Teams that inspect offshore wind towers need to look for cracks and corrosion on the steel piles just below the surface. Divers are slow to arrange there, and a free-swimming camera can't stay steady beside the steel. The teams want an underwater wall-climbing inspection robot. It swims from a boat to the pile, settles on the steel and drives over it while an operator watches live video.

The piles are painted, and carry patches of soft growth. The robot must go up, down and round the pile without turning its body. If power fails it must return to the surface unaided, since nobody will be in the water to fetch it. A person beside it must be able to stop all its drives by hand.

The teams already own a 50 m Ethernet tether with a thimble at its end. It carries the video, and is also used to recover the robot.

| Need | Target or limit |
|---|---|
| Yearly volume | 5 |
| Pile diameter | 1 to 4 m |
| Soft growth to drive over | up to 10 mm |
| Working depth | 10 m, IP68 |
| Speed on the wall | at least 5 m/min |
| Force holding it to the wall | at least 60 N |
| Time on the wall per charge, at 60 N | at least 0.3 h |
| Video | 1080p, lit, with a size reference on the steel |
| Payload | 1 kg probe, which brings its own float |
| Size on a level floor, with cables | at most 650 x 550 x 400 mm |
| Mass in air | at most 15 kg |
| Power lost | rises unaided |
| Recovery | lifted by the tether's thimble |

The designer's answer:

**Holding on, and letting go**

Two needs pull against each other: 60 N of hold on the steel, and a robot that leaves the steel when power fails. Permanent magnets would have to give 60 N across 10 mm of growth, and would pull harder still on clean paint. A robot that floats up with only a newton or two would stay there. A suction skirt would have to seal over growth, on every curve from 1 to 4 m, while sliding in any direction.

The robot needs thrusters to swim anyway, so thrusters press it on too. Four upright ones of 20 N give 80 N. Four level ones, set 30 degrees off fore and aft, do the swimming. One pair pushing forward gives 2 x 20 x cos 30 = 35 N. All eight are the same bought, flooded unit, half with left-handed propellers.

**Fitting round the pile**

I put four wheel pairs at the corners, 304 mm apart across the robot and 236 mm along it. On a rigid frame, with the wheels set to drive along a 1 m pile, the tyres of a pair sit 101.5 and 202.5 mm from the middle. The outer one then hangs (202.5² - 101.5²)/(2 x 500) = 31 mm clear of the steel. So the frame becomes a centre section with two hinged side modules.

The hinges lie 61 mm from the middle and 102 mm up, and each pair's swivel axis is 91 mm further out. For that axis to point at the pile's centre, sin a = (61 + 91 cos a)/(R + 102). That gives 14 degrees for a 1 m pile and 4 degrees for 4 m. I allow 25 degrees with the wheels inward and 2.5 the other way.

Two pressing thrusters load each hinge with 2 x 20 N x 0.18 m = 7.2 N·m, and I design for 7.4. A servo at each end of the module gives 10 N·m rated between them. One servo alone would be overloaded, and would drive a 350 mm long module from one end. At 14.7 N·m stall, two hollow dowels 33 mm apart take 445 N each. On 6 x 8 mm of plate that is 9 MPa, where HDPE yields at about 25. The steady 3.7 N·m at each end gives 2.3 MPa. The hub runs in an acetal bush, so the servo's spline carries mainly torque. Two long screws running in arc slots are the hard stops.

**Wheels that turn in place**

Skid steering can't drive sideways, and to turn it scrubs every pair about the robot's middle, 192 mm from the pair's own. So each pair swivels 90 degrees either way. Both its tyres sit on one shaft and scrub 50 mm from the swivel axis: 20 N x 0.5 x 0.05 m = 0.5 N·m, against 2 N·m rated. Neighbours turn opposite ways, so the robot keeps its heading. A 26-tooth pinion drives a 36-tooth gear, and 180 degrees of swivel takes 249 of the servo's 270 degrees.

The wheel motor is a worm gear unit with a shaft out of both sides. Its 25 mm can stands inside the swivel tube, which sets the tube's 30 mm bearings. At 25 rpm a 70 mm tyre covers 5.5 m/min. A pair can use at most about 20 x 0.5 = 10 N of grip, or 0.35 N·m at the axle, and the motor is rated at 0.8.

**Structure and lift**

Five robots a year don't pay for moulds. The plates are routed from HDPE, 8 mm for the modules. HDPE is slightly lighter than water, so the frame needs no foam to carry itself, as aluminium would. It holds threads poorly, so 24 tapped acetal blocks join the corners. Aluminium goes where torque or heat passes: fold cradles, hubs, swivel tubes, wheel cheeks and pod lids. Covers and clamps are laser-cut acrylic. Foam fills the module tops, high up, to keep the robot upright. Seven trim blocks are cut down in a tank.

**Keeping ten metres of water out**

The housings are printed in PA12, which allows bosses, posts and thick fitting seats without tools. A printed face is too rough for an O-ring, so rims, grooves and seats are printed with stock, milled, and the housing painted. Each O-ring of 2 mm lies in a groove 1.5 deep, and the lid seats hard on the rim.

The battery case has 4 mm walls. Without ribs, a floor strip 62 mm wide would bow about 1 mm at 0.1 MPa, and the roof as much, taking 2 of the 5 mm that the pack needs to swell. Six outside hoops, 6 mm high, make both about four times stiffer. The six housings that open each have a relief valve, used also for a vacuum test, and a leak probe below anything live while the robot is level. On the wall an end is lowest, so probes may have to be added there. The camera housing and sensor box are closed with sealant.

**Power and leads**

A 14.8 V, 10 Ah pack holds 148 Wh, so 0.3 h allows a mean of 493 W. With every drive at its rating the current is 93 A, behind a 125 A fuse and a 150 A electronic switch. A red knob outside has three places: off, stop and run.

Two 5 mm power cores and one signal lead cross each fold, with slack under its axis. Each module has a pod holding its thruster controller, cooled through the wetted aluminium lid, and a board for wheels, swivels and lamp. Twelve keyed sockets in the pod's back let each thruster, wheel and swivel drive, or the whole module, be unplugged.

**Putting it together**

Cradles, fold servos and hubs go on the deck first, then bulkheads, battery case, posts and the shelf with its boxes. In each module the swivel bearings are pressed in, and the bridges are set on their pillars without screws. The wheel units are pushed up through both bearings, and only then are the bridges screwed to the walls. The finished modules slide over their hubs. Cables follow, and the pack goes in last through the rear bulkhead, where it also comes out for service.

**Against the brief**

- Volume of 5: met; no piece needs its own mould.
- Piles of 1 to 4 m: met, with 14 and 4 degrees of the 25.
- Growth of 10 mm: clearance met. The wheel cheeks clear the tyre line by 17.4 mm, and by 15.7 mm where a pair straddles a 1 m pile. Grip on growth is to be tested.
- Depth of 10 m, IP68: to be tested, each housing once at 1.5 bar. IP68 alone names no depth, so the makers of servos and wheel motors must confirm 10 m.
- Speed: met, 5.5 m/min, in any direction.
- Holding force: met, 80 N on a flat face and 78 N on a 1 m pile, where the thrusters lean 14 degrees. At 14 V, where the controller warns, about 78 x (14/14.8)² = 70 N is left.
- Time on the wall: not yet met once the swim is counted. 0.3 h at 60 N is an estimate, to be tested. At the full 80 N it falls to about 0.23 h. Both leave nothing for the swim out and back, so a larger pack must be worked out, with a case and foam to match.
- Video: met, 1080p and lit, with two laser dots 50 mm apart as the size reference. A level camera would first see the steel about 0.65 m ahead, and a level laser would run parallel to the steel and never land on it. So the camera is tilted down 30 degrees, which the water bends to 22, and the two parallel lasers 20 degrees. Their dots fall 132 / tan 20 = 360 mm ahead of the sensor box. The camera sees them 13 degrees below its axis, and its lens takes in 25. The lamps stay level: the dots lie 35 degrees off their axis, and their beam reaches 40 under water. The lasers are glued in only once their dots lie 50 mm apart at both 0.2 and 0.6 m. While driving the view is still oblique, about 31 degrees to the steel at the dots. A square view needs the robot to hover nose-on, tipped up 22 degrees. The teams must say whether their tether's plug fits the 8-pole Ethernet socket.
- Payload: not yet met. The probe is to be clamped to the frame, which has no special seat for it. A mount has to be drawn before release.
- Size: met, about 565 x 475 x 345 mm with the cable loops.
- Mass: met. Adding up the pieces gives about 13.1 kg, and the cables 0.5 kg more. I trim to the sum, 13.6 kg.
- Rising unaided: to be tested in the tank. About 13.4 litres displaces 13.7 kg of sea water, which leaves little to spare. The tether's weight in water must be found and added, and the trim blocks enlarged if lift runs short.
- Stop by hand: not yet met. The knob stops all drives, unless the electronic switch itself fails closed. Before release, a second break must go in series, independent of that switch and worked by the knob, with foam to match its weight. A sealed place for it in the main lead has to be worked out, as the power box is full. The model doesn't yet have this break or its foam.
- Recovery: the eye is rated for 75 kg, five times the mass limit; the whole lift is to be tested.

Weak spots remain. With 60 N on slippery growth, at a friction of 0.3, traction is only 18 N, which limits the current it can face; the teams have yet to name theirs. The wheel drivers may reach about 120 °C of their 150 in a warm pod. If a test at 2 A shows more, they need a heat path to the lid. There are no anodes, so the robot must be rinsed after each dive.

design.py (build123d, millimetres) builds the pieces and their assembly, and ends with product, the parts list, where each made piece names the folder of its shop programs. Its other words: bodies: what moves as one, the first standing still; joins: how the copies of a body hold; joints: a tree, each at 0 in the pose drawn; couples: gears, screws, belts and cables; rolls: how it runs on the floor; cables: drawn only; order: each copy with the way it comes from, and how far; show: about six seconds of the product at work; along: threaded on before the wire is fixed; yearly: how many are made in a year; spec: the ratings, loads, sizes and flows of such a product; drives: what moves each axis; tools: tool points with their payload; balances: it walks, flies, swims or balances. Part 1 of 4:

FILE: design.py
import math
from collections import defaultdict

from build123d import *


# An underwater wall climber: a centre section and two folding side modules on four swivelling wheel pairs.
# Heights count from the floor with the modules level. The right module is drawn; the left is the same, turned half round.
FOLD_POSE = 1.5
FOLD_DOWN, FOLD_UP = 25, 2.5  # travel from level
SWIVEL_POSE = {"front left": 6}
SWIVEL_RANGE = 90
BOTH = (-1, 1)
X, Y, Z = Vector(1, 0, 0), Vector(0, 1, 0), Vector(0, 0, 1)

# Screws. All machine screws have a nylon locking patch, which holds in acetal too. No liquid locker is used: it cracks
# polycarbonate and acrylic. Screws and splines go into aluminium with an insulating paste; the robot is rinsed after each dive.
PITCH = {3: 0.5, 4: 0.7, 6: 1}
CLEAR = {2.2: 2.6, 3: 3.4, 4: 4.5, 6: 6.6}
CAP_HEAD = {3: (5.5, 2.5), 4: (7, 3)}  # ISO 4762: head, key
PAN_HEAD, PILOT = {2.2: (4.2, 1.8), 2.9: (5.5, 2.4)}, {2.2: 1.7, 2.9: 2.3}  # thread-forming screws
INSERT_L = {3: 6, 4: 8}  # heat-set inserts, in holes 1 mm over the thread
SUNK_HEAD = {3: (6.72, 2), 4: (8.96, 2.5)}  # ISO 10642: head, key
NUT_AF, NUT_HEX_H, NUT_H = 5.5, 2.4, 4  # ISO 10511 M3, with a nylon ring
LEAD_IN, REAM_STOCK, REAM_ROOM = 0.4, 0.2, 0.6

# Module shell
PLATE = 8
HALF_W, HALF_L = 200, 175
BOTTOM, SHOULDER, TOP = 77, 253, 288
TOP_HALF_L = 144
WALL_X, WALL_SHOULDER = 104, 260
INNER_X, OUTER_X, END_Y = WALL_X + PLATE, HALF_W - PLATE, HALF_L - PLATE
MID_X, ROOM = (INNER_X + OUTER_X) / 2, OUTER_X - INNER_X
FLOOR_TOP = BOTTOM + PLATE
CORNER_R = 8
PIVOT_X, LOBE_R, KNEE_Z, KNEE_R = 61, 25, 198, 5
PIVOT_Z = BOTTOM + LOBE_R
OVAL_L, OVAL_H, OVAL_Z = 46, 24, 125
SPARE_D, END_SPARE_Z, SIDE_SPARE_Y, SIDE_SPARE_Z = 4, 230, 94, 269
HANDLE_L, HANDLE_H, HANDLE_Z = 166, 19, 243
LOW_WINDOW_L, MID_WINDOW_L, LOW_WINDOW_H, LOW_WINDOW_Z = 59, 48, 25, 94
WALL_WINDOW = (164, 160, 172)  # length, height, centre; a hand and a socket wrench reach the pod's plugs through it
WALL_HATCH = (46, 98, 197)
FLOOR_WINDOW = (44, 160, -8)  # width, length, off centre
REAR_WINDOW = (60, 32, 198)  # width, height, centre

# Corner block
BLOCK_A, BLOCK_B, BLOCK_H = 22, 17, 26
BLOCK_FAR, BLOCK_NEAR, BLOCK_PITCH = 16.5, 11.5, 15  # holes from the corner, and between them
BLOCK_TAP, FOOT_TAP = 9, 7
BLOCK_Z, FLOOR_BLOCK_Y = (165, 230), 48.5

# Floats and covers
COVER_T, COVER_Z, COVER_GAP, SLOPE = 3, 275, 0.3, 48
FLOAT_GAP, FLOAT_Z, FLOAT_L, FLOAT_W, FLOAT_INBOARD = 0.5, 208, 292, 72, 2
FLOAT_NOTCH = (110, 23)  # length and height, over the pod's plugs
FLOAT_STEP, FLOAT_STEP_R, FLOAT_STEP_Y, FLOAT_SEAM = (10, 46, 16), 6, -61, 2  # behind the handle slot: a step in the foam, and the seam in its middle
COVER_SCREW_Y, COVER_SPACER = 132, (4.3, 7, 4)
SLOPE_FOOT = END_Y - FLOAT_GAP
SLOPE_HEAD = SLOPE_FOOT - (COVER_Z - SHOULDER) / math.tan(math.radians(SLOPE))
SLOPE_L = (COVER_Z - SHOULDER) / math.sin(math.radians(SLOPE))
BRACKET_W, BRACKET_T, BRACKET_H, BRACKET_PITCH = 30, 10, 28, 16
BRACKET_WEB, BRACKET_POST, BRACKET_PAD, BRACKET_EYE, BRACKET_SLIT = 6, 12, 24, 6.5, 2.6

# Wheels
TYRE_D, TYRE_W, TYRE_EDGE, TREADS, TREAD_DEPTH = 70, 26, 4, 30, 0.4
RIM_D, RIM_WALL, RIM_FACE = 55, 2, 8
RIM_HOLES, RIM_HOLE_AT, RIM_HOLE, RIM_HOLE_END = 5, 19.5, (8, 7.3), 25
WHEEL_FACE, WHEEL_SEAT, WHEEL_WEB, WHEEL_HUB, WHEEL_SOCKET = 63.5, 13, 4, 20, 6
CAP_D, CAP_AF = 16, 10
CAP_BEAD, CAP_BEAD_H, CAP_PLAY, CAP_SLIT = 0.3, 1.2, 0.1, 0.8  # its snap
HEX_AF = 12  # the 12 mm hex of model car wheels
AXLE_Z, UNIT_Y = TYRE_D / 2, 118

# Wheel drive: one shaft through the gearbox drives and brakes both wheels of a pair
WORM_W, WORM_T, WORM_BELOW, WORM_ABOVE = 32, 25, 14.5, 19.5
WORM_CAN, WORM_CAN_L, WORM_SCREW = 25, 64, 9
SHAFT_D, SHAFT_FLAT, SHAFT_OUT, SHAFT_FLAT_L = 6, 5.5, 33, 12  # its ends count from the gearbox's middle
AXLE_BEARING = (6, 13, 5, 8.2)  # 686: bore, outside, width, over the inner ring
CHEEK_W, CHEEK_T, CHEEK_LIP, CHEEK_HOLE, CHEEK_SCREW_X = 36, 6, 3, 11, 13
ADAPTER_NOSE, ADAPTER_NOSE_L, ADAPTER_BORE_L, ADAPTER_SET, ADAPTER_TAP = 8, 3, 17, 10, 8
ADAPTER_Y = WORM_T / 2 + AXLE_BEARING[2]
ADAPTER_L = WHEEL_FACE - WHEEL_SEAT - ADAPTER_Y

# Swivel
SWIVEL_BEARING = (30, 42, 7, 33.8)  # 6806
SEAT_D, SEAT_DEPTH, SEAT_HOLE, RING_NOSE = SWIVEL_BEARING[1] - 0.08, 5, 38.5, 33.5
FOOT_T, FOOT_R, TUBE_BORE, TUBE_Z, TUBE_TOP = 6, 2, 25.5, AXLE_Z + WORM_ABOVE, 126
FOOT_L = WORM_T + 2 * CHEEK_T
LOWER_BEARING_Z = FLOOR_TOP - SEAT_DEPTH
BRIDGE_Z, BRIDGE_H, BRIDGE_W, BRIDGE_TAIL, BRIDGE_WEB, BRIDGE_BAR = 115, 23, 50, 8, 11, 14
BRIDGE_SCREW_Y, BRIDGE_SCREW_Z, BRIDGE_TAP, BRIDGE_GAP = 17.5, (120, 133), 10, 22
TAIL_W, TAIL_END = 32, 89
MODULE, GEAR_TEETH, PINION_TEETH, BACKLASH, PRESSURE = 1.5, 36, 26, 0.2, 20
GEAR_Z, GEAR_FACE, GEAR_HUB, GEAR_NOSE_L = 103, 10, 46, 2
GEAR_FOOT = LOWER_BEARING_Z + SWIVEL_BEARING[2]
TUBE_PLAY, PINION_HOLE, PINION_HOLE_AT, PINION_HOLES = 0.02, 8, 10.5, 6
KEY_W, KEY_L, KEY_SUNK = 3, 28, 1.2  # DIN 6885 B; it lies in the gear, between the two bearings, and the tube slides over it
CLIP_GROOVE, CLIP_SLOT, CLIP_D, CLIP_T, CLIP_GAP = 29, 0.8, 33.4, 0.65, 3  # spiral retaining ring for a 30 mm shaft
PILLAR_D, PILLAR_PIN, PILLAR_PIN_L, PILLAR_PLAY = 8, 5, 7, 0.02  # their holes are reamed in one set-up with each bearing seat
PILLAR_AT, PILLAR_ANGLES = 34.5, (0, 165, 195)
GEAR_CENTRES = MODULE * (GEAR_TEETH + PINION_TEETH) / 2

# Servos: the ears' underside is z = 0, and the output stands "near" from the case's end
SWIVEL_SERVO = dict(length=40.4, width=20, near=10.1, up=10, down=27, ears=54.5, ear_t=2.5, along=49.5, across=10, screw=3,
                    collar=13, collar_h=1.5, spline=5.9, root=5.3, teeth=25, spline_h=3.5)  # standard case, 25T spline
FOLD_SERVO = dict(length=66, width=30, near=16.5, up=15, down=41, ears=83, ear_t=4, along=75, across=17.8, screw=4,
                  collar=17.96, collar_h=2, spline=8, root=7, teeth=15, spline_h=5.5)  # large case, 15T spline
SERVO_STEP, SERVO_GLAND, SPLINE_PLAY, SPLINE_ROOM, CHIP_ROOM = 0.5, 4, 0.04, 0.2, 1.5
SWIVEL_SERVO_Z = BRIDGE_Z + BRIDGE_TAIL + SWIVEL_SERVO["ear_t"]
PINION_TOP = SWIVEL_SERVO_Z - SWIVEL_SERVO["up"] - SWIVEL_SERVO["collar_h"] - SERVO_STEP
PINION_H = PINION_TOP - GEAR_Z

# Fold
RING_R, RING_ANGLE, RING_SCREWS, KEY_HOLE = 16.5, 33, 6, 4
HUB_D, HUB_ROOM, HUB_END_PLAY, HUB_L, HUB_WELL, HUB_WELL_L, HUB_GAP = 42, 10, 0.2, 21, 8, 9.5, 1
BUSH = (16, 18, 12, 24, 1)  # bore, outside, length, flange, its thickness
BUSH_PLAY, HUB_LEAD_IN = 0.08, 1
DOWEL = (4.2, 6, 11)  # hollow, round each long screw: bore, outside, length
CRADLE_W, CRADLE_H, CRADLE_T, CRADLE_RIB = 174, 41, 13, 9  # the bore that holds the bush also centres the servo's collar
CRADLE_WEB, CRADLE_WEB_END = 8, 44
CRADLE_WINDOW, CRADLE_WINDOW_X, CRADLE_WINDOW_Z = (24, 18), 26, 105
STOP_W, STOP_DEPTH, STOP_MARGIN = 5, 3, 0.5  # the stops bear this many degrees past the travel
STOP_OVERRUN = math.degrees((STOP_W - 4) / 2 / RING_R)  # an M4 screw runs on into the slot's round end
CRADLE_Y, HUB_T = END_Y - HUB_ROOM, HUB_ROOM - BUSH[4] - HUB_END_PLAY
CRADLE_DEEP = HUB_L - HUB_ROOM + SERVO_STEP + FOLD_SERVO["collar_h"] + FOLD_SERVO["up"] - FOLD_SERVO["ear_t"]

# Centre frame
BULKHEAD_Y, BULKHEAD_W, BULKHEAD_TOP, PRONG_R = CRADLE_Y + PLATE, 180, 276, 10
U_R, U_Z = 39, 190
PACK_SLOT_W, PACK_SLOT_Z, LID_LIFT = 88, 120, 3  # the pack and its lid come out through the rear bulkhead
PRONG_WINDOW = (24, 40, 66, (190, 242))  # width, height, x, centres; in the rear bulkhead
PRONG_HOLE, PRONG_X, PRONG_Z = 3, (56.5, 71.5), (182, 224, 264)
BULKHEAD_SCREW_X, BULKHEAD_SCREW_Z = (22, 34), 91  # the outer pair stands clear of the lobes
EYE = (20, 6, 36, 20, 25)  # M6 eye bolt for the tether: collar, its height, ring, hole, shank
DECK_W, DECK_T, DECK_SCREW_X = 162, 10, (54, 72)
DECK_WINDOWS = ((0, 116, 66), (-103, 128, 72), (103, 128, 72))  # y, width, length
POST_D, POST_X, POST_Y, POST_TAP = 8, 68, 58, 12
SHELF_Z, SHELF_T, SHELF_W, SHELF_L, SHELF_Y = 241, 6, 160, 290, -5
SHELF_TOP = SHELF_Z + SHELF_T
SHELF_WINDOWS = ((0, 0, 124, 60), (0, -78, 52, 52), (0, 87, 72, 76), (62, -105, 22, 44), (-62, -105, 22, 44), (58, 96, 24, 52), (-58, 96, 24, 52))  # x, y, width, length
TAB_X, TAB_Y, TAB_W, TAB_H, TAB_FOOT, TAB_T, TAB_PITCH, TAB_HOLE, TAB_R = -54, -152, 28, 35, 15, 2, 15, 5, 3
TIE_HOLE = (44, -108)

# Sealed boxes, for 10 m of water. Each lid seats hard on its rim, over a soft O-ring in a groove. Rims, grooves, the lids' lands and the
# fittings' seats are printed with stock and milled to +-0.05 and Ra 1.6. Each box is tried once at 1.5 bar, and before each dive by vacuum at its valve.
BOX_WALL, BOX_RIM_H, LID_T, METAL_LID_T, BOX_R = 3, 10, 4, 3, 1.5
WIDE_RIM, NARROW_RIM, RIM_SCREW, MOUTH_R = 12, 6.5, 4.5, 3  # with and without screws; the screws from the edge
CORD, GROOVE_W, GROOVE_DEPTH, GROOVE_LAND = 2, 2.7, 1.5, 1.2
BOSS_D, BOSS_H, BOSS_PILOT = 8, 12, 9
PORT_D, PORT_PITCH, PORT_HOLE, PORT_SHANK, PORT_L = 10, 1, 10.3, 12, 6.5  # M10 x 1 fittings, and the wall under them
PORT_HEAD, PORT_OUT, PORT_AF, PORT_COLLAR = 16, 12, 14, 3  # the resin daubed over them
PORT_CORD, PORT_GROOVE, PORT_NUT = 1.5, (14, 1.1), (14, 3)
PORT_FLATS, PORT_FLAT_PLAY = 8.8, 0.1  # across the shank of each socket, switch and valve, and in its hole
PORT_SPACING = 22  # at the least, which leaves a spanner's jaw 7 mm
THICK, TRUNK, LEAD, THIN, WIRE, LEAD_PLAY = 6, 5, 4, 3, 1.5, 0.3  # cables
CONTROL, CONTROL_Y, CONTROL_WALL = (80, 78, 74), -78, 4
CONTROL_PORT_Z, CONTROL_SIDE_PORTS, CONTROL_FRONT_PORTS = 52, (-21, 1, 23), (-20, 22)
CONTROL_REAR_PORT = (15, 30)  # to each side, and height
CONTROL_BOARD, CONTROL_BOARD_HOLES = (55, 53), (48, 46)
CONTROL_PLUGS = {"link": (-24, 12.5), "left": (-24, 1), "sensors": (-24, -11), "battery": (24, 13), "leak": (24, 5.5), "right": (24, -3), "camera": (24, -13.5),
                 "switch": (-12, -22.5), "computer": (8, -22.5)}
COMPUTER, COMPUTER_HOLES, COMPUTER_STAND = (40, 40, 9), 34, 5
LEAK_PROBE, LEAK_AT = (5, 16, 3), (33, 4)
SUPPLY, SUPPLY_Y, SUPPLY_FLOOR = (104, 102, 42), 87, 4.5
SUPPLY_BOARD, SUPPLY_BOARD_Z, SUPPLY_STUDS = (79, 77), 9, (44, 68)
SUPPLY_POST, SUPPLY_POST_HOLE = 7, 9  # it props floor and lid against each other
# A heavy lead ends in a ferrule, which passes its fitting's nut and goes straight on into a screw clamp
MAIN_CLAMP, TRUNK_CLAMP, CLAMP_AXIS, CLAMP_BACK = (16, 16, 20), (12, 12, 17), 8, 1.5
MAIN_PINS, TRUNK_PINS, PIN_PITCH, PIN_D, PIN_L, PIN_HOLE = 4, 3, 3.5, 1.3, 3, 1.5  # the clamps' soldered pins, so many each way
SUPPLY_ROW, MAIN_CLAMP_X, TRUNK_CLAMP_Y = [(k - 1.5) * PORT_SPACING for k in range(4)], -26, -27.5
MAIN_CLAMPS = {pole: (MAIN_CLAMP_X, y) for pole, y in zip(("minus", "plus"), SUPPLY_ROW[1:])}
TRUNK_CLAMPS = {name: (x, TRUNK_CLAMP_Y) for name, x in zip(("left minus", "left plus", "right plus", "right minus"), SUPPLY_ROW)}
SUPPLY_PLUGS = {"rear left": (-8, 18), "front left": (4, 18), "front right": (16, 18), "rear right": (28, 18), "link": (-25, 25), "leak": (0, 32)}
POWER, POWER_X, POWER_Y, POWER_MOUTH_R = (62, 66, 44), 7, -193, 12
POWER_PORT = (13, 29)  # the heavy leads: to each side, and down from the top
POWER_HIGH_PORT = 11  # the switch lead at the rear and the valve on the right, over the charging socket
POWER_TONGUE, POWER_FOOT_Y, POWER_FOOT_PITCH = (36, 26), -140, 14
POWER_SEAM = (-7, 2, 22)  # the resin seam on its left side: where, how wide, how long
KNOB_AT, KNOB_D, KNOB_L, KNOB_COLLAR, KNOB_TURN = (0, 32.5), 15, 20, 5, 90
RELAY, RELAY_CLAMP, RELAY_NOTCH = (36, 32, 18), (10, 12, 16), (14, 8)  # the notch takes the switch lead's plug
CAMERA_W, CAMERA_H, CAMERA_FRONT, CAMERA_BACK, CAMERA_WALL, PANE_T = 76, 48, -209, -125, 4, 3
CAMERA_Z, CAMERA_BOARD, CAMERA_HOLES, CAMERA_SET, CAMERA_LENS, CAMERA_TILT = 229, 25, 20, 17, 9, 30  # tilted down, to the steel ahead
PANE_SPIGOT, PANE_PLAY, CAMERA_RIB, CAMERA_PORT_AT = 3, 0.15, (-167, 4), (22, 216)  # the spigot props the walls at the mouth
CAMERA_EAR_X, CAMERA_EAR_Y, CAMERA_EAR = 46, -131, (15, 12, 10)
STAY_W, STAY_T, STAY_X, STAY_Z, STAY_EDGE = 56, 6, 20, 180, 4.5
BATTERY_ROOM, BATTERY_L, BATTERY_Y, BATTERY_Z, BATTERY_WALL = (62, 40), 223, -131, 151, 4  # the pack has 5 mm to swell into
BATTERY_FRONT, BATTERY_WINDOW, BATTERY_PANE_Z = (78, 44), (56, 26), 145
STEP_AT, STEP_H, BATTERY_PORT_Y, BATTERY_RIB = 153, 32, 43, (4, 14)  # the case's higher rear end holds fuse and plugs
HOOP_W, HOOP_H, HOOPS = 3, 6, (25, 50, 75, 100, 125, 180)  # ribs round the case carry the water's pressure
GUTTER_W, GUTTER_DEPTH = 6, 3.5  # round the inside of its mouth, for the leak probe and its wire
PACK, PACK_PAD, PAD_SQUEEZED, PAD_AT = (59, 35, 170), (8, 10, 4), 3, (12.5, 10)
CUSHION, TOP_CUSHION_T, SIDE_CUSHION_T = (20, 150), 7, 2
STRAP_W, STRAP_T, STRAP_LOOP, STRAP_OUT, STRAP_STUCK = 14, 1, 20, 32, 100
MAIN_FUSE, MAIN_FUSE_X, BULLETS, BULLET_L, BULLET_PLUG = (50, 22, 20), -4.5, {"plus": 7, "minus": 6}, 12, (11, 24)
BATTERY_LEG_Y, BATTERY_LEG, BATTERY_SCREW_X = 45, (12, 10), 24
TRIM_FLOAT, TRIM_Y, MODULE_TRIM_Y = (68, 78, 21), -73, 107  # one on the battery case, two under it, and one under each end of the lower floats
SENSOR, SENSOR_Z, SENSOR_LID_T, SENSOR_BEAD = (72, 38, 33), 124, 3, 1.6
SENSOR_EYE_X, SENSOR_EYE_Z, SENSOR_EAR_X, SENSOR_EAR_T, SENSOR_PORT_X = 25, 139, 41, 5, -22
LASER_D, DEPTH_D, EYE_L = 6.5, 9, 14
LASER_Z, LASER_TILT = 134, 20  # the two dots land on the steel, in the camera's view
BOARD_T, BOARD_R, BOARD_HOLE, WIRE_HOLE, WIRE_HOLE_PITCH = 1.6, 2, 3.2, 2.15, 6

# Side pod
POD, POD_R, POD_Z, POD_FLOOR, POD_RIM = (128, 63, 44), 10, 201.5, 4, 1.6
POD_SEAT = POD[2] - METAL_LID_T
POD_PATCH, POD_PATCH_Z = (84, 20, 0.6), 32.5  # the resin-sealed cover on its top, drawn as part of it
POD_LEDGE, POD_LEDGE_H, POD_MOUTH_R, POD_LID_GAP, POD_LID_RIB = 7, 8, 21, 0.3, 2
POD_LID_STEP_W, POD_LID_STEP_H = 1, 2.5  # inside the rib's tip, where it passes the edge of the controller's board
POD_LID_SCREW, POD_LID_BOSS, POD_LID_TAP, POD_LID_SCREW_L = (57, 24.5), 6.5, 7, 30  # the lid is drawn in from behind, outside its O-ring
POD_FEET = [(s * 57.5, e * 15) for s in BOTH for e in BOTH]
POD_PITCH, POD_ROWS, POD_WINDOW = 25, (-18, 0, 18), 19  # fittings in its back, with room for a 19 mm socket wrench on each
POD_FITTINGS = ((("press", -1), ("swim", -1), ("swim", 1), ("press", 1)),
                (("wheel", -1), ("servo", -1), "lamp", ("servo", 1), ("wheel", 1)),
                ("relief", "minus", "plus", "bus"))
POD_PORTS = {name: ((k - (len(row) - 1) / 2) * POD_PITCH, y) for y, row in zip(POD_ROWS, POD_FITTINGS) for k, name in enumerate(row)}
SOCKET_THREAD, SOCKET_COLLAR, SOCKET_BORE, PLUG_D, PLUG_AF, PLUG_SLEEVE, PLUG_L = 12, 4, 8, 14, 13, 18, 28
# A wide key at 0 degrees lets a plug in one way only; a narrow one, at its kind's angle, keeps it out of other kinds' sockets
SOCKET_KEYS, WIDE_KEY, NARROW_KEY, KEY_DEPTH = {"Thruster": 70, "Wheel": 125, "Service": 180, "Trunk plus": 235, "Trunk minus": 290}, 2.4, 1.2, 0.8
POD_BOARD, POD_BOARD_Y, POD_BOARD_Z, POD_STUD_D = (98, 34), 1, 21, 6.5
POD_BOARD_HOLES = [(s * x, y) for s in BOTH for x, y in ((45, -11), (23, 13))]
POD_PLUGS = {**{(kind, s): (s * x, y) for kind, x, y in (("wheel", 45.5, 5.5), ("servo", 24.5, -13)) for s in BOTH},
             "lamp": (-23, -5.5), "bus": (23, -5.5), "leak": (39, 4), "supply": (0, 7.5), "pulses": (0, -13.5)}  # on the board
ESC, ESC_Y, ESC_HOLES, ESC_SPACER, ESC_SINK = (36, 40, 6.9), -3, 20, (3.2, 6, 10), (30, 10)  # four in one, over the board
TRUNK_NOTCH = 7  # the trunk sockets' tails pass the board, and are soldered to the controller's edge
HEAT_PAD, POD_LEAK_AT = (10, 28, 2), (43, 22)  # a probe lies at each end of the pod's floor

# Thrusters: the inlet is z = 0, the tail cone points to +z and the foot to +x
DUCT_R, DUCT_TOP_R, DUCT_BORE, DUCT_H = 34, 32.5, 30, 31
CONE_R, CONE_Z, CONE_TIP = 14, 24, 48.5
NOSE_R, RING_Z, RING_T, NOSE_TIP = 15, -22, 3, -37
ARM_T, ARM_ANGLES, DUCT_SCREW_Z, DUCT_RECESS, NOSE_SCREW_R = 3, (60, 180, 300), 5, (3.6, 7), 10
FOOT_X, FOOT_Z, FOOT_HOLES = 36, 16.5, (10, 12)
ROTOR_R, ROTOR_H, STATOR_R, STATOR_TUBE, ROTOR_SHAFT = 13.5, 22, 10, 10, 4
BLADES, BLADE_TWIST, BLADE_H = 3, 42, 13
PRESS_Y, PRESS_Z = 130, 190
CLEAR_PLATE, CLEAR_PLATE_HOLES = (28, 80, 5), (17, 69)
SWIM_X, SWIM_Y, SWIM_Z, SWIM_ANGLE = 254, 43, 129, 30
SADDLE_L, SADDLE_H, SADDLE_T, SADDLE_SCREW, SADDLE_FACE = 172, 27, 5, (78, 9), 14
SADDLE_WINDOW = (86, 18)  # in the side plate: the way to the thrusters' screws
LEAD_WINDOW, LEAD_Z, PRESS_LEAD_Y, SWIM_LEAD_Y = (56, 17), 156, 19, 8  # under the pod; it lets a plug through

# Lamps
LAMP_Z, LAMP_D, LAMP_L, LAMP_HEAD, LAMP_HEAD_L = 198, 25, 49, 29, 10
LAMP_WAIST, LAMP_FLATS, LAMP_LENS, LAMP_RING, LAMP_SCREWS, LAMP_GLAND = 22, 20, 17, 12, 6, 6
CLAMP_L, CLAMP_H, CLAMP_R, CLAMP_T, CLAMP_GAP, CLAMP_SCREW = 66, 38, 17, 8, 0.3, (28, 4.3)
LAMP_WAIST_L = CLAMP_T + 0.5  # the clamps seat on the front plate even if their cast sheet is 0.35 over size


def grid(a, b, centre=(0, 0)):
    """The four corners of a hole pattern a x b."""
    return [(centre[0] + i * a / 2, centre[1] + j * b / 2) for i in BOTH for j in BOTH]


def polar(r, angle, centre=(0, 0)):
    return centre[0] + r * math.cos(math.radians(angle)), centre[1] + r * math.sin(math.radians(angle))


def level(points, z):
    return [(x, y, z) for x, y in points]


def toward(point, way, across=None):
    """A place at the point, with its z along way."""
    return Location(Plane(origin=point, z_dir=way, x_dir=across))


def rim_holes(size, across, along, centre=0):
    """Lid screws round a box: so many along each pair of sides, corners included."""
    w, d = size[0] - 2 * RIM_SCREW, size[1] - 2 * RIM_SCREW
    return [(w * (i / (across - 1) - 0.5), centre + d * (j / (along - 1) - 0.5)) for i in range(across) for j in range(along) if i in (0, across - 1) or j in (0, along - 1)]


def mouth_of(size, rim, r=MOUTH_R):
    return size[0] - 2 * rim, size[1] - 2 * rim, r


def grown(shape, by):
    """Width, length and corner radius of a rounded rectangle, so much further out."""
    return shape[0] + 2 * by, shape[1] + 2 * by, shape[2] + by


def ear_holes(servo):
    return grid(servo["along"], servo["across"], (servo["near"] - servo["length"] / 2, 0))


# Hole patterns. Side plate and inner wall: (y, z); end plates and bulkheads: (x, z); floor, deck and shelf: (x, y).
BLOCK_ROWS = [z + k * BLOCK_PITCH / 2 for z in BLOCK_Z for k in BOTH]
WALL_BLOCK_HOLES = [(e * (END_Y - BLOCK_NEAR), z) for e in BOTH for z in BLOCK_ROWS]
WALL_BRIDGE_HOLES = [(e * UNIT_Y + k * BRIDGE_SCREW_Y, z) for e in BOTH for k in BOTH for z in BRIDGE_SCREW_Z]
SIDE_FLOOR_HOLES = [(e * FLOOR_BLOCK_Y + k * BLOCK_PITCH / 2, FLOOR_TOP + BLOCK_NEAR) for e in BOTH for k in BOTH]
PRESS_HOLES = [p for e in BOTH for p in grid(*CLEAR_PLATE_HOLES, (e * PRESS_Y, PRESS_Z + FOOT_Z))]
PRESS_FOOT_HOLES = [p for e in BOTH for p in grid(*FOOT_HOLES, (e * PRESS_Y, PRESS_Z + FOOT_Z))]
SADDLE_HOLES = grid(2 * SADDLE_SCREW[0], 2 * SADDLE_SCREW[1], (0, SWIM_Z))
POD_HOLES = [(x, POD_Z + y) for x, y in POD_FEET]
POD_LID_HOLES = grid(2 * POD_LID_SCREW[0], 2 * POD_LID_SCREW[1])
END_BLOCK_HOLES = [(x, z) for x in (INNER_X + BLOCK_FAR, OUTER_X - BLOCK_FAR) for z in BLOCK_ROWS] + [(MID_X + k * BLOCK_PITCH / 2, FLOOR_TOP + BLOCK_NEAR) for k in BOTH]
END_BRACKET_HOLES = grid(BRACKET_PITCH, BLOCK_PITCH, (MID_X, BLOCK_Z[0]))
CLAMP_HOLES = grid(2 * CLAMP_SCREW[0], 2 * CLAMP_SCREW[1], (MID_X, LAMP_Z))
RING_HOLES = [polar(RING_R, RING_ANGLE + k * 360 / RING_SCREWS, (PIVOT_X, PIVOT_Z)) for k in range(RING_SCREWS)]
STOP_SCREWS = (0, 3)  # the long screws of the ring
LONG_RING_HOLES = [RING_HOLES[k] for k in STOP_SCREWS]
SHORT_RING_HOLES = [p for p in RING_HOLES if p not in LONG_RING_HOLES]
FLOOR_END_HOLES = grid(BLOCK_PITCH, 2 * (END_Y - BLOCK_FAR), (MID_X, 0))
FLOOR_SIDE_HOLES = [(OUTER_X - BLOCK_FAR, y) for y, _ in SIDE_FLOOR_HOLES]
SWIVEL_AXES = [(MID_X, e * UNIT_Y) for e in BOTH]
PILLARS = [polar(PILLAR_AT, angle) for angle in PILLAR_ANGLES]
FLOOR_PILLARS = [(MID_X - e * x, e * (UNIT_Y - y)) for e in BOTH for x, y in PILLARS]
COVER_HOLES = [(0, e * COVER_SCREW_Y) for e in BOTH]
CRADLE_HOLES = [(s * x, e * (CRADLE_Y - CRADLE_T / 2)) for s in BOTH for x in DECK_SCREW_X for e in BOTH]
CRADLE_EAR_HOLES = [(s * (PIVOT_X + x), PIVOT_Z + y) for s in BOTH for x, y in ear_holes(FOLD_SERVO)]
EYE_HOLE = (0, BULKHEAD_SCREW_Z)
BULKHEAD_HOLES = [(s * x, BULKHEAD_SCREW_Z) for s in BOTH for x in BULKHEAD_SCREW_X]
POST_HOLES = grid(2 * POST_X, 2 * POST_Y)
BATTERY_HOLES = grid(2 * BATTERY_SCREW_X, 2 * BATTERY_LEG_Y)
CONTROL_FEET = grid(CONTROL[0] - 12, CONTROL[1] - 12)
SUPPLY_FEET, SUPPLY_BOARD_HOLES = grid(SUPPLY[0] - 11, SUPPLY[1] - 11), grid(*SUPPLY_STUDS)
BOX_HOLES = [(x, y + CONTROL_Y) for x, y in CONTROL_FEET] + [(x, y + SUPPLY_Y) for x, y in SUPPLY_FEET]
CAMERA_EAR_HOLES = [(s * CAMERA_EAR_X, CAMERA_EAR_Y) for s in BOTH]
POWER_FOOT_HOLES = [(POWER_X + s * POWER_FOOT_PITCH / 2, POWER_FOOT_Y) for s in BOTH]
SENSOR_EAR_HOLES = [(s * SENSOR_EAR_X, SENSOR_EYE_Z) for s in BOTH]
CONTROL_RIM, SUPPLY_RIM, POWER_RIM = rim_holes(CONTROL, 4, 4), rim_holes(SUPPLY, 4, 4), rim_holes(POWER, 2, 2)
CONTROL_MOUTH, SUPPLY_MOUTH = mouth_of(CONTROL, WIDE_RIM), mouth_of(SUPPLY, WIDE_RIM)
POWER_MOUTH, POD_MOUTH = mouth_of(POWER, NARROW_RIM, POWER_MOUTH_R), mouth_of(POD, POD_LEDGE, POD_MOUTH_R)
FOOT_PATTERN = [(FOOT_X, y, z) for y, z in grid(*FOOT_HOLES, (0, FOOT_Z))]
CHEEK_HOLES = grid(2 * CHEEK_SCREW_X, WORM_T + CHEEK_T)
TAB_HOLES = [(TAB_X + s * TAB_PITCH / 2, TAB_Y + TAB_FOOT - TAB_HOLE) for s in BOTH]


# ---------------------------------------------------------------- features
UP = (Align.CENTER, Align.CENTER, Align.MIN)


def slab(xs, ys, zs, mode=Mode.ADD):
    """A block between two values on each axis."""
    with Locations((min(xs), min(ys), min(zs))):
        Box(abs(xs[1] - xs[0]), abs(ys[1] - ys[0]), abs(zs[1] - zs[0]), align=Align.MIN, mode=mode)


def about(size, centre=0):
    return centre - size / 2, centre + size / 2


def bosses(points, way, d, length, mode=Mode.ADD):
    with Locations(*[toward(p, way) for p in points]):
        Cylinder(d / 2, length, align=UP, mode=mode)


def bores(points, way, d, depth):
    bosses(points, way, d, depth, Mode.SUBTRACT)


def seats(points, way, d, depth):
    """Bores with a lead-in."""
    bores(points, way, d, depth)
    with Locations(*[toward(p, way) for p in points]):
        Cone(d / 2 + LEAD_IN, d / 2 - LEAD_IN, 2 * LEAD_IN, align=UP, mode=Mode.SUBTRACT)


def tap_drill(m, depth):
    """Core diameter and depth of the hole under a thread."""
    return m - PITCH[m], depth + 3 * PITCH[m]


def tapped(points, way, m, depth):
    bores(points, way, m, depth)
    bores(points, way, *tap_drill(m, depth))


def sunk_holes(points, m):
    with Locations(*points):
        CounterSinkHole(CLEAR[m] / 2, SUNK_HEAD[m][0] / 2, counter_sink_angle=90)


def insert_holes(points, way, m):
    bores(points, way, m + 1, INSERT_L[m] + 2)


def holes(points, d):
    with Locations(*points):
        Circle(d / 2, mode=Mode.SUBTRACT)


def window(centre, w, h, r=CORNER_R):
    with Locations(centre):
        RectangleRounded(w, h, r, mode=Mode.SUBTRACT)


def outline(points):
    """A half section (radius, height), ready to revolve about z."""
    with BuildSketch(Plane.XZ) as section:
        Polygon(*points, align=None)
    return section.sketch


def band(shape, inside, outside, z, centre=(0, 0)):
    """A strip round a rounded rectangle, between two distances from it."""
    with BuildSketch(Plane.XY.offset(z)) as strip:
        with Locations(centre):
            RectangleRounded(*grown(shape, outside))
            RectangleRounded(*grown(shape, inside), mode=Mode.SUBTRACT)
    return strip.sketch


def seal_groove(mouth, top, centre=(0, 0)):
    extrude(band(mouth, GROOVE_LAND, GROOVE_LAND + GROOVE_W, top, centre), amount=-GROOVE_DEPTH, mode=Mode.SUBTRACT)


def seal_line(mouth):
    return grown(mouth, GROOVE_LAND + GROOVE_W / 2)


def gasket(mouth):
    """An O-ring as it lies in the groove under z = 0; the lid squeezes it by a quarter."""
    line, z = seal_line(mouth), CORD / 2 - GROOVE_DEPTH
    with BuildSketch(Plane.XY.offset(z)) as plan:
        RectangleRounded(*line)
    with BuildPart() as seal:
        with BuildSketch(Plane.XZ):
            with Locations((line[0] / 2, z)):
                Circle(CORD / 2)
        sweep(path=plan.sketch.wire())
    return seal.part


def port(point, way, piece="Signal penetrator"):
    """A fitting in a wall: its place on the outside, its way out."""
    return Vector(point), way, piece


def is_twisted(piece):
    """A hand turns a sleeve, knob or cap on these fittings, so flats hold them in the wall."""
    return piece.endswith(("socket", "switch", "valve"))


def port_hole(piece):
    with BuildSketch() as hole:
        Circle(PORT_HOLE / 2)
        if is_twisted(piece):
            Rectangle(PORT_FLATS + PORT_FLAT_PLAY, PORT_HEAD, mode=Mode.INTERSECT)
    return hole.sketch


def ports(entries):
    """A pad, a hole and room for the nut of each fitting."""
    for point, way, _ in entries:
        bosses([point], -way, PORT_HEAD + 1, PORT_L)
    for point, way, piece in entries:
        extrude(toward(point, way) * port_hole(piece), amount=-PORT_L, mode=Mode.SUBTRACT)
        bores([point - way * PORT_L], -way, PORT_NUT[0] + 1, PORT_SHANK - PORT_L)


def serration(servo, play=0):
    return [polar((servo["root" if k % 2 else "spline"] + play) / 2, k * 180 / servo["teeth"]) for k in range(2 * servo["teeth"])]


def spline_socket(servo, top):
    """The broached socket for a servo's spline, open at that height."""
    with BuildSketch(Plane.XY.offset(top)) as socket:
        Polygon(*serration(servo, SPLINE_PLAY), align=None)
    return socket.sketch


def gear_outline(teeth, z):
    """Involute teeth, one of them on +x."""
    pitch_r = MODULE * teeth / 2
    base_r, root_r, tip_r = pitch_r * math.cos(math.radians(PRESSURE)), pitch_r - 1.25 * MODULE, pitch_r + MODULE
    roll = lambda r: math.degrees(math.tan(math.acos(base_r / r)) - math.acos(base_r / r))
    half = lambda r: math.degrees((math.pi * MODULE - BACKLASH) / (4 * pitch_r)) + roll(pitch_r) - roll(r)
    with BuildSketch(Plane.XY.offset(z)) as gear:
        with BuildLine():
            for angle in (k * 360 / teeth for k in range(teeth)):
                for s in BOTH:
                    Line(polar(root_r, angle + s * half(base_r)), polar(base_r, angle + s * half(base_r)))
                    ThreePointArc(*[polar(r, angle + s * half(r)) for r in (base_r, pitch_r, tip_r)])
                Line(polar(tip_r, angle - half(tip_r)), polar(tip_r, angle + half(tip_r)))
                Line(polar(root_r, angle + half(base_r)), polar(root_r, angle + 360 / teeth - half(base_r)))
        make_face()
    return gear.sketch


# ---------------------------------------------------------------- module plates
def make_side_plate():
    with BuildPart() as plate:
        with BuildSketch():
            Polygon((-HALF_L, BOTTOM), (HALF_L, BOTTOM), (HALF_L, SHOULDER), (TOP_HALF_L, TOP), (-TOP_HALF_L, TOP), (-HALF_L, SHOULDER), align=None)
            window((0, HANDLE_Z), HANDLE_L, HANDLE_H)
            window((0, LOW_WINDOW_Z), MID_WINDOW_L, LOW_WINDOW_H)
            for row, fittings in zip(POD_ROWS[1:], POD_FITTINGS[1:]):  # behind the pod
                window((0, POD_Z), (len(fittings) - 1) * POD_PITCH + POD_WINDOW, 2 * row + POD_WINDOW)
            holes([(x, POD_Z + y) for x, y in POD_LID_HOLES], CLEAR[6])
            for e in BOTH:
                window((e * UNIT_Y, LOW_WINDOW_Z), LOW_WINDOW_L, LOW_WINDOW_H)
            holes([(e * SIDE_SPARE_Y, SIDE_SPARE_Z) for e in BOTH], SPARE_D)
            window((0, LEAD_Z), *LEAD_WINDOW)
            window((0, SWIM_Z), *SADDLE_WINDOW, 4)
            holes(WALL_BLOCK_HOLES + WALL_BRIDGE_HOLES + SIDE_FLOOR_HOLES, CLEAR[4])
            holes(PRESS_HOLES + PRESS_FOOT_HOLES + SADDLE_HOLES + POD_HOLES, CLEAR[3])
        extrude(amount=PLATE)
    return plate.part


def make_inner_wall():  # the countersinks face the centre section
    with BuildPart() as wall:
        with BuildSketch():
            Polygon((-END_Y, BOTTOM), (END_Y, BOTTOM), (END_Y, WALL_SHOULDER), (TOP_HALF_L, TOP), (-TOP_HALF_L, TOP), (-END_Y, WALL_SHOULDER), align=None)
            window((0, WALL_WINDOW[2]), *WALL_WINDOW[:2])
            for e in BOTH:
                window((e * UNIT_Y, WALL_HATCH[2]), *WALL_HATCH[:2])
                window((e * UNIT_Y, LOW_WINDOW_Z + 3), MID_WINDOW_L, LOW_WINDOW_H - 5)
        extrude(amount=PLATE)
        sunk_holes(level(WALL_BLOCK_HOLES + WALL_BRIDGE_HOLES, PLATE), 4)
    return wall.part


def end_plate(lamp):
    reach, rise = WALL_X - PIVOT_X, KNEE_Z - PIVOT_Z
    touch = polar(LOBE_R, math.degrees(math.atan2(rise, reach) + math.acos(LOBE_R / math.hypot(reach, rise))), (PIVOT_X, PIVOT_Z))
    with BuildPart() as plate:
        with BuildSketch() as face:
            with BuildLine():
                Polyline((PIVOT_X, BOTTOM), (OUTER_X, BOTTOM), (OUTER_X, SHOULDER), (WALL_X, SHOULDER), (WALL_X, KNEE_Z), touch)
                ThreePointArc(touch, (PIVOT_X - LOBE_R, PIVOT_Z), (PIVOT_X, BOTTOM))
            make_face()
            fillet(face.vertices().sort_by_distance((WALL_X, KNEE_Z))[0], KNEE_R)
            with Locations((MID_X, OVAL_Z)):
                SlotOverall(OVAL_L, OVAL_H, mode=Mode.SUBTRACT)
            holes([(MID_X, END_SPARE_Z)], SPARE_D)
            holes([(PIVOT_X, PIVOT_Z)], KEY_HOLE)
            holes(END_BLOCK_HOLES + SHORT_RING_HOLES, CLEAR[4])
            holes(LONG_RING_HOLES, DOWEL[1])
            holes(END_BRACKET_HOLES, CLEAR[3])
            if lamp:
                holes(CLAMP_HOLES, CLEAR[3])
                holes([(MID_X, LAMP_Z)], LAMP_D + 0.4)
            else:
                window((MID_X, REAR_WINDOW[2]), *REAR_WINDOW[:2])
        extrude(amount=PLATE)
    return plate.part


def make_front_plate():
    return end_plate(lamp=True)


def make_rear_plate():
    return end_plate(lamp=False)


def make_module_floor():
    with BuildPart() as floor:
        with BuildSketch():
            with Locations((MID_X, 0)):
                Rectangle(ROOM, 2 * END_Y)
            window((MID_X + FLOOR_WINDOW[2], 0), *FLOOR_WINDOW[:2])
            holes(SWIVEL_AXES, SEAT_HOLE)
            holes(FLOOR_END_HOLES + FLOOR_SIDE_HOLES, CLEAR[4])
            holes(FLOOR_PILLARS, PILLAR_PIN)
        extrude(amount=PLATE)
        seats(level(SWIVEL_AXES, PLATE), -Z, SEAT_D, SEAT_DEPTH)
    return floor.part


BLOCK_FAR_HOLES = [(BLOCK_FAR, 0, k * BLOCK_PITCH / 2) for k in BOTH]
BLOCK_NEAR_HOLES = [(0, BLOCK_NEAR, k * BLOCK_PITCH / 2) for k in BOTH]


def make_corner_block():
    with BuildPart() as block:
        slab((0, BLOCK_A), (0, BLOCK_B), about(BLOCK_H))
        tapped(BLOCK_FAR_HOLES, Y, 4, BLOCK_TAP)
        tapped(BLOCK_NEAR_HOLES, X, 4, BLOCK_TAP)
    return block.part


def make_top_cover():
    with BuildPart() as cover:
        with BuildSketch():
            Rectangle(ROOM - 2 * COVER_GAP, 2 * (SLOPE_HEAD - COVER_GAP))
            holes(COVER_HOLES, CLEAR[4])
        extrude(amount=COVER_T)
    return cover.part


def make_cover_spacer():
    bore, outside, height = COVER_SPACER
    with BuildPart() as spacer:
        Cylinder(outside / 2, height, align=UP)
        bores([(0, 0, 0)], Z, bore, height)
    return spacer.part


def make_slope_cover():
    with BuildPart() as cover:
        with BuildSketch():
            Rectangle(ROOM - 2 * COVER_GAP, SLOPE_L - 2 * COVER_GAP)
        extrude(amount=COVER_T)
    return cover.part


def make_upper_float():  # closed-cell PVC foam
    with BuildPart() as foam:
        with BuildSketch(Plane.YZ):
            Polygon((-SLOPE_FOOT, 0), (SLOPE_FOOT, 0), (SLOPE_HEAD, COVER_Z - SHOULDER), (-SLOPE_HEAD, COVER_Z - SHOULDER), align=None)
        extrude(amount=ROOM / 2 - FLOAT_GAP, both=True)
        bores(level(COVER_HOLES, 0), Z, CLEAR[4], COVER_Z - SHOULDER)
    return foam.part


FLOAT_FACE = FLOAT_W / 2 - FLOAT_INBOARD


def make_lower_float():
    with BuildPart() as foam:
        slab(about(FLOAT_W, -FLOAT_INBOARD), about(FLOAT_L), (0, SHOULDER - FLOAT_Z))
        slab(about(ROOM), about(FLOAT_NOTCH[0]), (0, FLOAT_NOTCH[1]), Mode.SUBTRACT)
        with BuildSketch(Plane.YZ.offset(FLOAT_FACE)):
            with Locations((FLOAT_STEP_Y, SHOULDER - FLOAT_Z)):
                RectangleRounded(FLOAT_STEP[1], 2 * FLOAT_STEP[2], FLOAT_STEP_R)
        extrude(amount=-FLOAT_STEP[0], mode=Mode.SUBTRACT)
        slab((FLOAT_FACE - FLOAT_SEAM, FLOAT_FACE), about(FLOAT_SEAM), (0, SHOULDER - FLOAT_Z), Mode.SUBTRACT)
        bores(level(COVER_HOLES, 0), Z, CLEAR[4], SHOULDER - FLOAT_Z)
    return foam.part


BRACKET_INSERTS = [(x, 0, z) for x, z in grid(BRACKET_PITCH, BLOCK_PITCH)]
BRACKET_TOP = (0, END_Y - COVER_SCREW_Y, FLOAT_Z - BLOCK_Z[0])


def make_float_bracket():  # carries floats and cover, and guides the wheel motor's lead
    post_y, top, eye_y, arm = BRACKET_TOP[1], BRACKET_TOP[2], END_Y - UNIT_Y, BRACKET_H / 2
    with BuildPart() as bracket:
        slab(about(BRACKET_W), (0, BRACKET_T), about(BRACKET_H))
        with BuildSketch(Plane.YZ):
            Polygon((0, -arm), (BRACKET_T, -arm), (post_y, arm - BRACKET_T), (eye_y, arm - BRACKET_T), (eye_y, arm), (0, arm), align=None)
        extrude(amount=BRACKET_WEB / 2, both=True)
        bosses([(0, post_y, arm - BRACKET_T)], Z, BRACKET_POST, top - arm + BRACKET_T)
        bosses([BRACKET_TOP], -Z, BRACKET_PAD, BOX_WALL)
        bosses([(0, eye_y, arm)], -Z, BRACKET_POST, BRACKET_T)
        bores([(0, eye_y, arm)], -Z, BRACKET_EYE, BRACKET_H)
        slab((0, BRACKET_POST), about(BRACKET_SLIT, eye_y), about(BRACKET_H), Mode.SUBTRACT)  # the lead is pushed in from the side
        insert_holes(BRACKET_INSERTS, Y, 3)
        bores([BRACKET_TOP], -Z, 4 + 1, INSERT_L[4] + 5)
    return bracket.part


# ---------------------------------------------------------------- servos
def servo_case(s):
    mid = s["near"] - s["length"] / 2
    with BuildPart() as case:
        with BuildSketch(Plane.XY.offset(-s["down"])):
            with Locations((mid, 0)):
                RectangleRounded(s["length"], s["width"], 3)
        extrude(amount=s["down"] + s["up"])
        with BuildSketch():
            with Locations((mid, 0)):
                RectangleRounded(s["ears"], s["width"] - 1, 1.5)
            holes(ear_holes(s), CLEAR[s["screw"]])
        extrude(amount=s["ear_t"])
        bosses([(0, 0, s["up"])], Z, s["collar"], s["collar_h"])
        bores([(0, 0, s["up"] + s["collar_h"])], -Z, s["spline"] + 3.1, s["up"])
        bosses([servo_gland(s) + Z * SERVO_GLAND], -Z, 2 * SERVO_GLAND, SERVO_GLAND)
    return case.part


def servo_gland(s):
    return Vector(2 * s["near"] - s["length"], 0, -s["down"] - SERVO_GLAND)


def servo_output(s):
    foot = s["up"] + s["collar_h"] + SERVO_STEP
    with BuildPart() as output:
        bosses([(0, 0, foot)], -Z, s["spline"] + 3, s["up"] + SERVO_STEP - 0.1)
        with BuildSketch(Plane.XY.offset(foot)):
            Polygon(*serration(s), align=None)
        extrude(amount=s["spline_h"])
        bores([(0, 0, foot + s["spline_h"])], -Z, s["screw"], 2.5 * s["screw"])
    return output.part


def servo_thread(s):
    tip = s["up"] + s["collar_h"] + SERVO_STEP + s["spline_h"]
    return female(s["screw"], [(0, 0, tip)], -Z, 2.5 * s["screw"])

def female(m, points, way, depth, pitch=None):
    return [{"male": False, "d": m, "pitch": pitch or PITCH[m], "from": list(p), "to": list(Vector(p) + way * depth)} for p in points]


def male(m, start, end, pitch=None):
    return [{"male": True, "d": m, "pitch": pitch or PITCH[m], "from": [0, 0, start], "to": [0, 0, end]}]


def make_swivel_servo():
    return servo_case(SWIVEL_SERVO)


def make_swivel_servo_output():
    return servo_output(SWIVEL_SERVO)


def make_fold_servo():
    return servo_case(FOLD_SERVO)


def make_fold_servo_output():
    return servo_output(FOLD_SERVO)


# ---------------------------------------------------------------- bearings
def bearing_ring(size, inner):
    bore, outside, width, shoulder = size
    with BuildPart() as ring:
        bosses([(0, 0, 0)], Z, shoulder if inner else outside, width)
        if not inner:
            chamfer(ring.edges().filter_by(GeomType.CIRCLE), 0.3)
        bores([(0, 0, 0)], Z, bore if inner else shoulder + 0.4, width)
    return ring.part


def make_swivel_bearing_outer():
    return bearing_ring(SWIVEL_BEARING, inner=False)


def make_swivel_bearing_inner():
    return bearing_ring(SWIVEL_BEARING, inner=True)


def make_axle_bearing_outer():
    return bearing_ring(AXLE_BEARING, inner=False)


def make_axle_bearing_inner():
    return bearing_ring(AXLE_BEARING, inner=True)


def make_fold_bush():
    bore, outside, length, flange, t = BUSH
    with BuildPart() as bush:
        revolve(outline([(bore / 2, t - length), (outside / 2 - LEAD_IN, t - length), (outside / 2, t - length + 2 * LEAD_IN), (outside / 2, 0),
                         (flange / 2, 0), (flange / 2, t), (bore / 2 + LEAD_IN, t), (bore / 2, t - LEAD_IN)]), Axis.Z)
    return bush.part


# ---------------------------------------------------------------- swivel
BRIDGE_HOLES = {s: [(s * ROOM / 2, k * BRIDGE_SCREW_Y, z - BRIDGE_Z) for k in BOTH for z in BRIDGE_SCREW_Z] for s in BOTH}
BRIDGE_EAR_HOLES = [(y, GEAR_CENTRES - x) for x, y in ear_holes(SWIVEL_SERVO)]
BRIDGE_WINDOW = ((0, GEAR_CENTRES + SWIVEL_SERVO["length"] / 2 - SWIVEL_SERVO["near"]), SWIVEL_SERVO["width"] + 1, SWIVEL_SERVO["length"] + 0.6, 3)


def make_swivel_bridge():
    with BuildPart() as bridge:
        with BuildSketch() as plan:
            Rectangle(ROOM, BRIDGE_W)
            Rectangle(TAIL_W, TAIL_END, align=(Align.CENTER, Align.MIN))
            fillet([v for v in plan.vertices() if abs(abs(v.X) - TAIL_W / 2) < 0.1], 6)
            window(*BRIDGE_WINDOW)
            holes(BRIDGE_EAR_HOLES, 3)
        extrude(amount=BRIDGE_TAIL)
        slab(about(ROOM), about(BRIDGE_W), (BRIDGE_TAIL, BRIDGE_H))
        slab(about(ROOM - 2 * BRIDGE_BAR), about(BRIDGE_W), (BRIDGE_WEB, BRIDGE_H), Mode.SUBTRACT)
        slab(about(ROOM), about(BRIDGE_GAP), (BRIDGE_WEB, BRIDGE_H), Mode.SUBTRACT)
        bores([(0, 0, 0)], Z, SEAT_HOLE, BRIDGE_H)
        seats([(0, 0, 0)], Z, SEAT_D, SWIVEL_BEARING[2])
        bores(level(PILLARS, 0), Z, PILLAR_PIN, BRIDGE_H)
        for s in BOTH:
            tapped(BRIDGE_HOLES[s], -s * X, 4, BRIDGE_TAP)
    return bridge.part


PILLAR_L, PILLAR_PIN_R = BRIDGE_Z - FLOOR_TOP, (PILLAR_PIN - PILLAR_PLAY) / 2


def make_swivel_pillar():  # three of them set the bridge's bearing over the floor's
    with BuildPart() as pillar:
        bosses([(0, 0, -PILLAR_PIN_L)], Z, 2 * PILLAR_PIN_R, PILLAR_L + 2 * PILLAR_PIN_L)
        chamfer(pillar.edges().filter_by(GeomType.CIRCLE), LEAD_IN)
        bosses([(0, 0, 0)], Z, PILLAR_D, PILLAR_L)
    return pillar.part


TUBE_L, TUBE_SHOULDER, TUBE_R = TUBE_TOP - TUBE_Z, LOWER_BEARING_Z - TUBE_Z, (SWIVEL_BEARING[0] - TUBE_PLAY) / 2
KEY_FLOOR, KEYWAY_END = SWIVEL_BEARING[0] / 2 - KEY_SUNK, GEAR_FOOT - TUBE_Z
KEYWAY_TO = KEY_FLOOR + KEY_W + 0.1
CLIP_Z = BRIDGE_Z + SWIVEL_BEARING[2]


def make_swivel_tube():
    with BuildPart() as tube:
        with BuildSketch():
            RectangleRounded(CHEEK_W, FOOT_L, FOOT_R)
            holes(CHEEK_HOLES, CLEAR[3])
        extrude(amount=FOOT_T)
        revolve(outline([(0, FOOT_T), (RING_NOSE / 2, FOOT_T), (RING_NOSE / 2, TUBE_SHOULDER), (TUBE_R, TUBE_SHOULDER),
                         (TUBE_R, TUBE_L - 2 * LEAD_IN), (TUBE_R - 2 * LEAD_IN, TUBE_L), (0, TUBE_L)]), Axis.Z)
        bores([(0, 0, 0)], Z, TUBE_BORE, TUBE_L)
        with BuildSketch(Plane.XY.offset(CLIP_Z - TUBE_Z)):
            Circle(RING_NOSE / 2)
            holes([(0, 0)], CLIP_GROOVE)
        extrude(amount=CLIP_SLOT, mode=Mode.SUBTRACT)
        with BuildSketch(Plane.YZ.offset(KEY_FLOOR)):
            SlotCenterPoint((0, TUBE_L), (0, KEYWAY_END), KEY_W)
        extrude(amount=KEY_W, mode=Mode.SUBTRACT)
    return tube.part


def make_swivel_key():
    with BuildPart() as key:
        Box(KEY_W, KEY_W, KEY_L, align=(Align.MIN, Align.CENTER, Align.MIN))
    return key.part


def make_swivel_clip():  # the wheel unit hangs on it
    with BuildPart() as clip:
        with BuildSketch():
            Circle(CLIP_D / 2)
            holes([(0, 0)], CLIP_GROOVE)
            Rectangle(CLIP_D, CLIP_GAP, align=(Align.MAX, Align.CENTER), mode=Mode.SUBTRACT)
        extrude(amount=CLIP_T)
    return clip.part


GEAR_L, GEAR_BORE, GEAR_LOW = BRIDGE_Z - GEAR_FOOT, SWIVEL_BEARING[0] + 0.1, GEAR_Z - GEAR_FOOT


def make_swivel_gear():
    with BuildPart() as gear:
        extrude(gear_outline(GEAR_TEETH, GEAR_LOW), amount=GEAR_FACE)
        bosses([(0, 0, GEAR_NOSE_L)], Z, GEAR_HUB, GEAR_LOW - GEAR_NOSE_L)
        bosses([(0, 0, 0)], Z, RING_NOSE, GEAR_L)
        seats([(0, 0, 0)], Z, GEAR_BORE, GEAR_L)
        slab((0, KEYWAY_TO), about(KEY_W), (0, GEAR_L), Mode.SUBTRACT)
    return gear.part


PINION_LIGHTENING = [polar(PINION_HOLE_AT, k * 360 / PINION_HOLES) for k in range(PINION_HOLES)]


def make_swivel_pinion():
    s = SWIVEL_SERVO
    with BuildPart() as pinion:
        extrude(gear_outline(PINION_TEETH, 0), amount=PINION_H)
        bores([(0, 0, 0)], Z, CLEAR[3], PINION_H)
        bores(level(PINION_LIGHTENING, 0), Z, PINION_HOLE, PINION_H)
        bores([(0, 0, PINION_H)], -Z, s["root"], s["spline_h"] + CHIP_ROOM)
        extrude(spline_socket(s, PINION_H), amount=-s["spline_h"] - SPLINE_ROOM, mode=Mode.SUBTRACT)
    return pinion.part


# ---------------------------------------------------------------- wheel unit
WORM_HOLES = {s: [(k * WORM_SCREW, s * WORM_T / 2, -WORM_SCREW) for k in BOTH] for s in BOTH}


def make_wheel_motor():  # the shaft lies along y, the motor stands on z
    with BuildPart() as motor:
        slab(about(WORM_W), about(WORM_T), (-WORM_BELOW, WORM_ABOVE))
        fillet(motor.edges().filter_by(Axis.Y), 1.5)
        bosses([(0, 0, WORM_ABOVE)], Z, WORM_CAN, WORM_CAN_L)
        fillet(motor.edges().sort_by(Axis.Z)[-1], 2)
        bores([(0, -WORM_T / 2, 0)], Y, SHAFT_D + 0.1, WORM_T)
        for s in BOTH:
            bores([(0, s * WORM_T / 2, 0)], -s * Y, CHEEK_HOLE, 0.5)  # lip seal
            bores(WORM_HOLES[s], -s * Y, 3, 6)
            bosses([(s * WORM_W / 2, 0, WORM_SCREW)], s * X, 11, 1)  # oil plug
            bosses([(s * WORM_W / 2, 0, WORM_SCREW)], s * X, 7, 4)
            bores([(s * (WORM_W / 2 + 4), 0, WORM_SCREW)], -s * X, 3, 2)
    return motor.part


def make_wheel_motor_shaft():
    with BuildPart() as shaft:
        bosses([(0, -SHAFT_OUT, 0)], Y, SHAFT_D, 2 * SHAFT_OUT)
        chamfer(shaft.edges().filter_by(GeomType.CIRCLE), LEAD_IN)
        for s in BOTH:
            slab((SHAFT_FLAT - SHAFT_D / 2, SHAFT_D), (s * SHAFT_OUT, s * (SHAFT_OUT - SHAFT_FLAT_L)), about(SHAFT_D), Mode.SUBTRACT)
    return shaft.part


CHEEK_LOW, CHEEK_REACH = -WORM_BELOW - CHEEK_LIP - 0.1, CHEEK_T + WORM_T / 2 - 0.1
CHEEK_TOP_HOLES = [(s * CHEEK_SCREW_X, WORM_ABOVE, CHEEK_T / 2) for s in BOTH]


def make_wheel_cheek():  # z = 0 faces the wheel
    with BuildPart() as cheek:
        slab(about(CHEEK_W), (CHEEK_LOW, WORM_ABOVE), (0, CHEEK_T))
        slab(about(CHEEK_W), (CHEEK_LOW, CHEEK_LOW + CHEEK_LIP), (CHEEK_T, CHEEK_REACH))
        bores([(0, 0, 0)], Z, CHEEK_HOLE, CHEEK_T)
        seats([(0, 0, CHEEK_T)], -Z, *AXLE_BEARING[1:3])
        bores([(s * WORM_SCREW, -WORM_SCREW, 0) for s in BOTH], Z, CLEAR[3], CHEEK_T)
        tapped(CHEEK_TOP_HOLES, -Y, 3, FOOT_TAP)
    return cheek.part


def make_hex_adapter():
    with BuildPart() as adapter:
        with BuildSketch(Plane.XY.offset(ADAPTER_NOSE_L)):
            RegularPolygon(HEX_AF / 2, 6, major_radius=False)
        extrude(amount=ADAPTER_L - ADAPTER_NOSE_L)
        revolve(outline([(HEX_AF / 2, ADAPTER_L), (HEX_AF / 2 + 2, ADAPTER_L - 2), (HEX_AF / 2 + 2, ADAPTER_L)]), Axis.Z, mode=Mode.SUBTRACT)
        bosses([(0, 0, 0)], Z, ADAPTER_NOSE, ADAPTER_NOSE_L)
        bores([(0, 0, 0)], Z, SHAFT_D, ADAPTER_BORE_L)
        bores([(0, 0, 0)], Z, SHAFT_D - REAM_STOCK, ADAPTER_BORE_L + REAM_ROOM)
        bores([(0, 0, 0)], Z, 4 - PITCH[4], ADAPTER_L)
        bores([(0, 0, ADAPTER_L)], -Z, 4, ADAPTER_TAP)
        bores([(0, HEX_AF / 2, ADAPTER_SET)], -Y, 3, HEX_AF / 2)
    return adapter.part
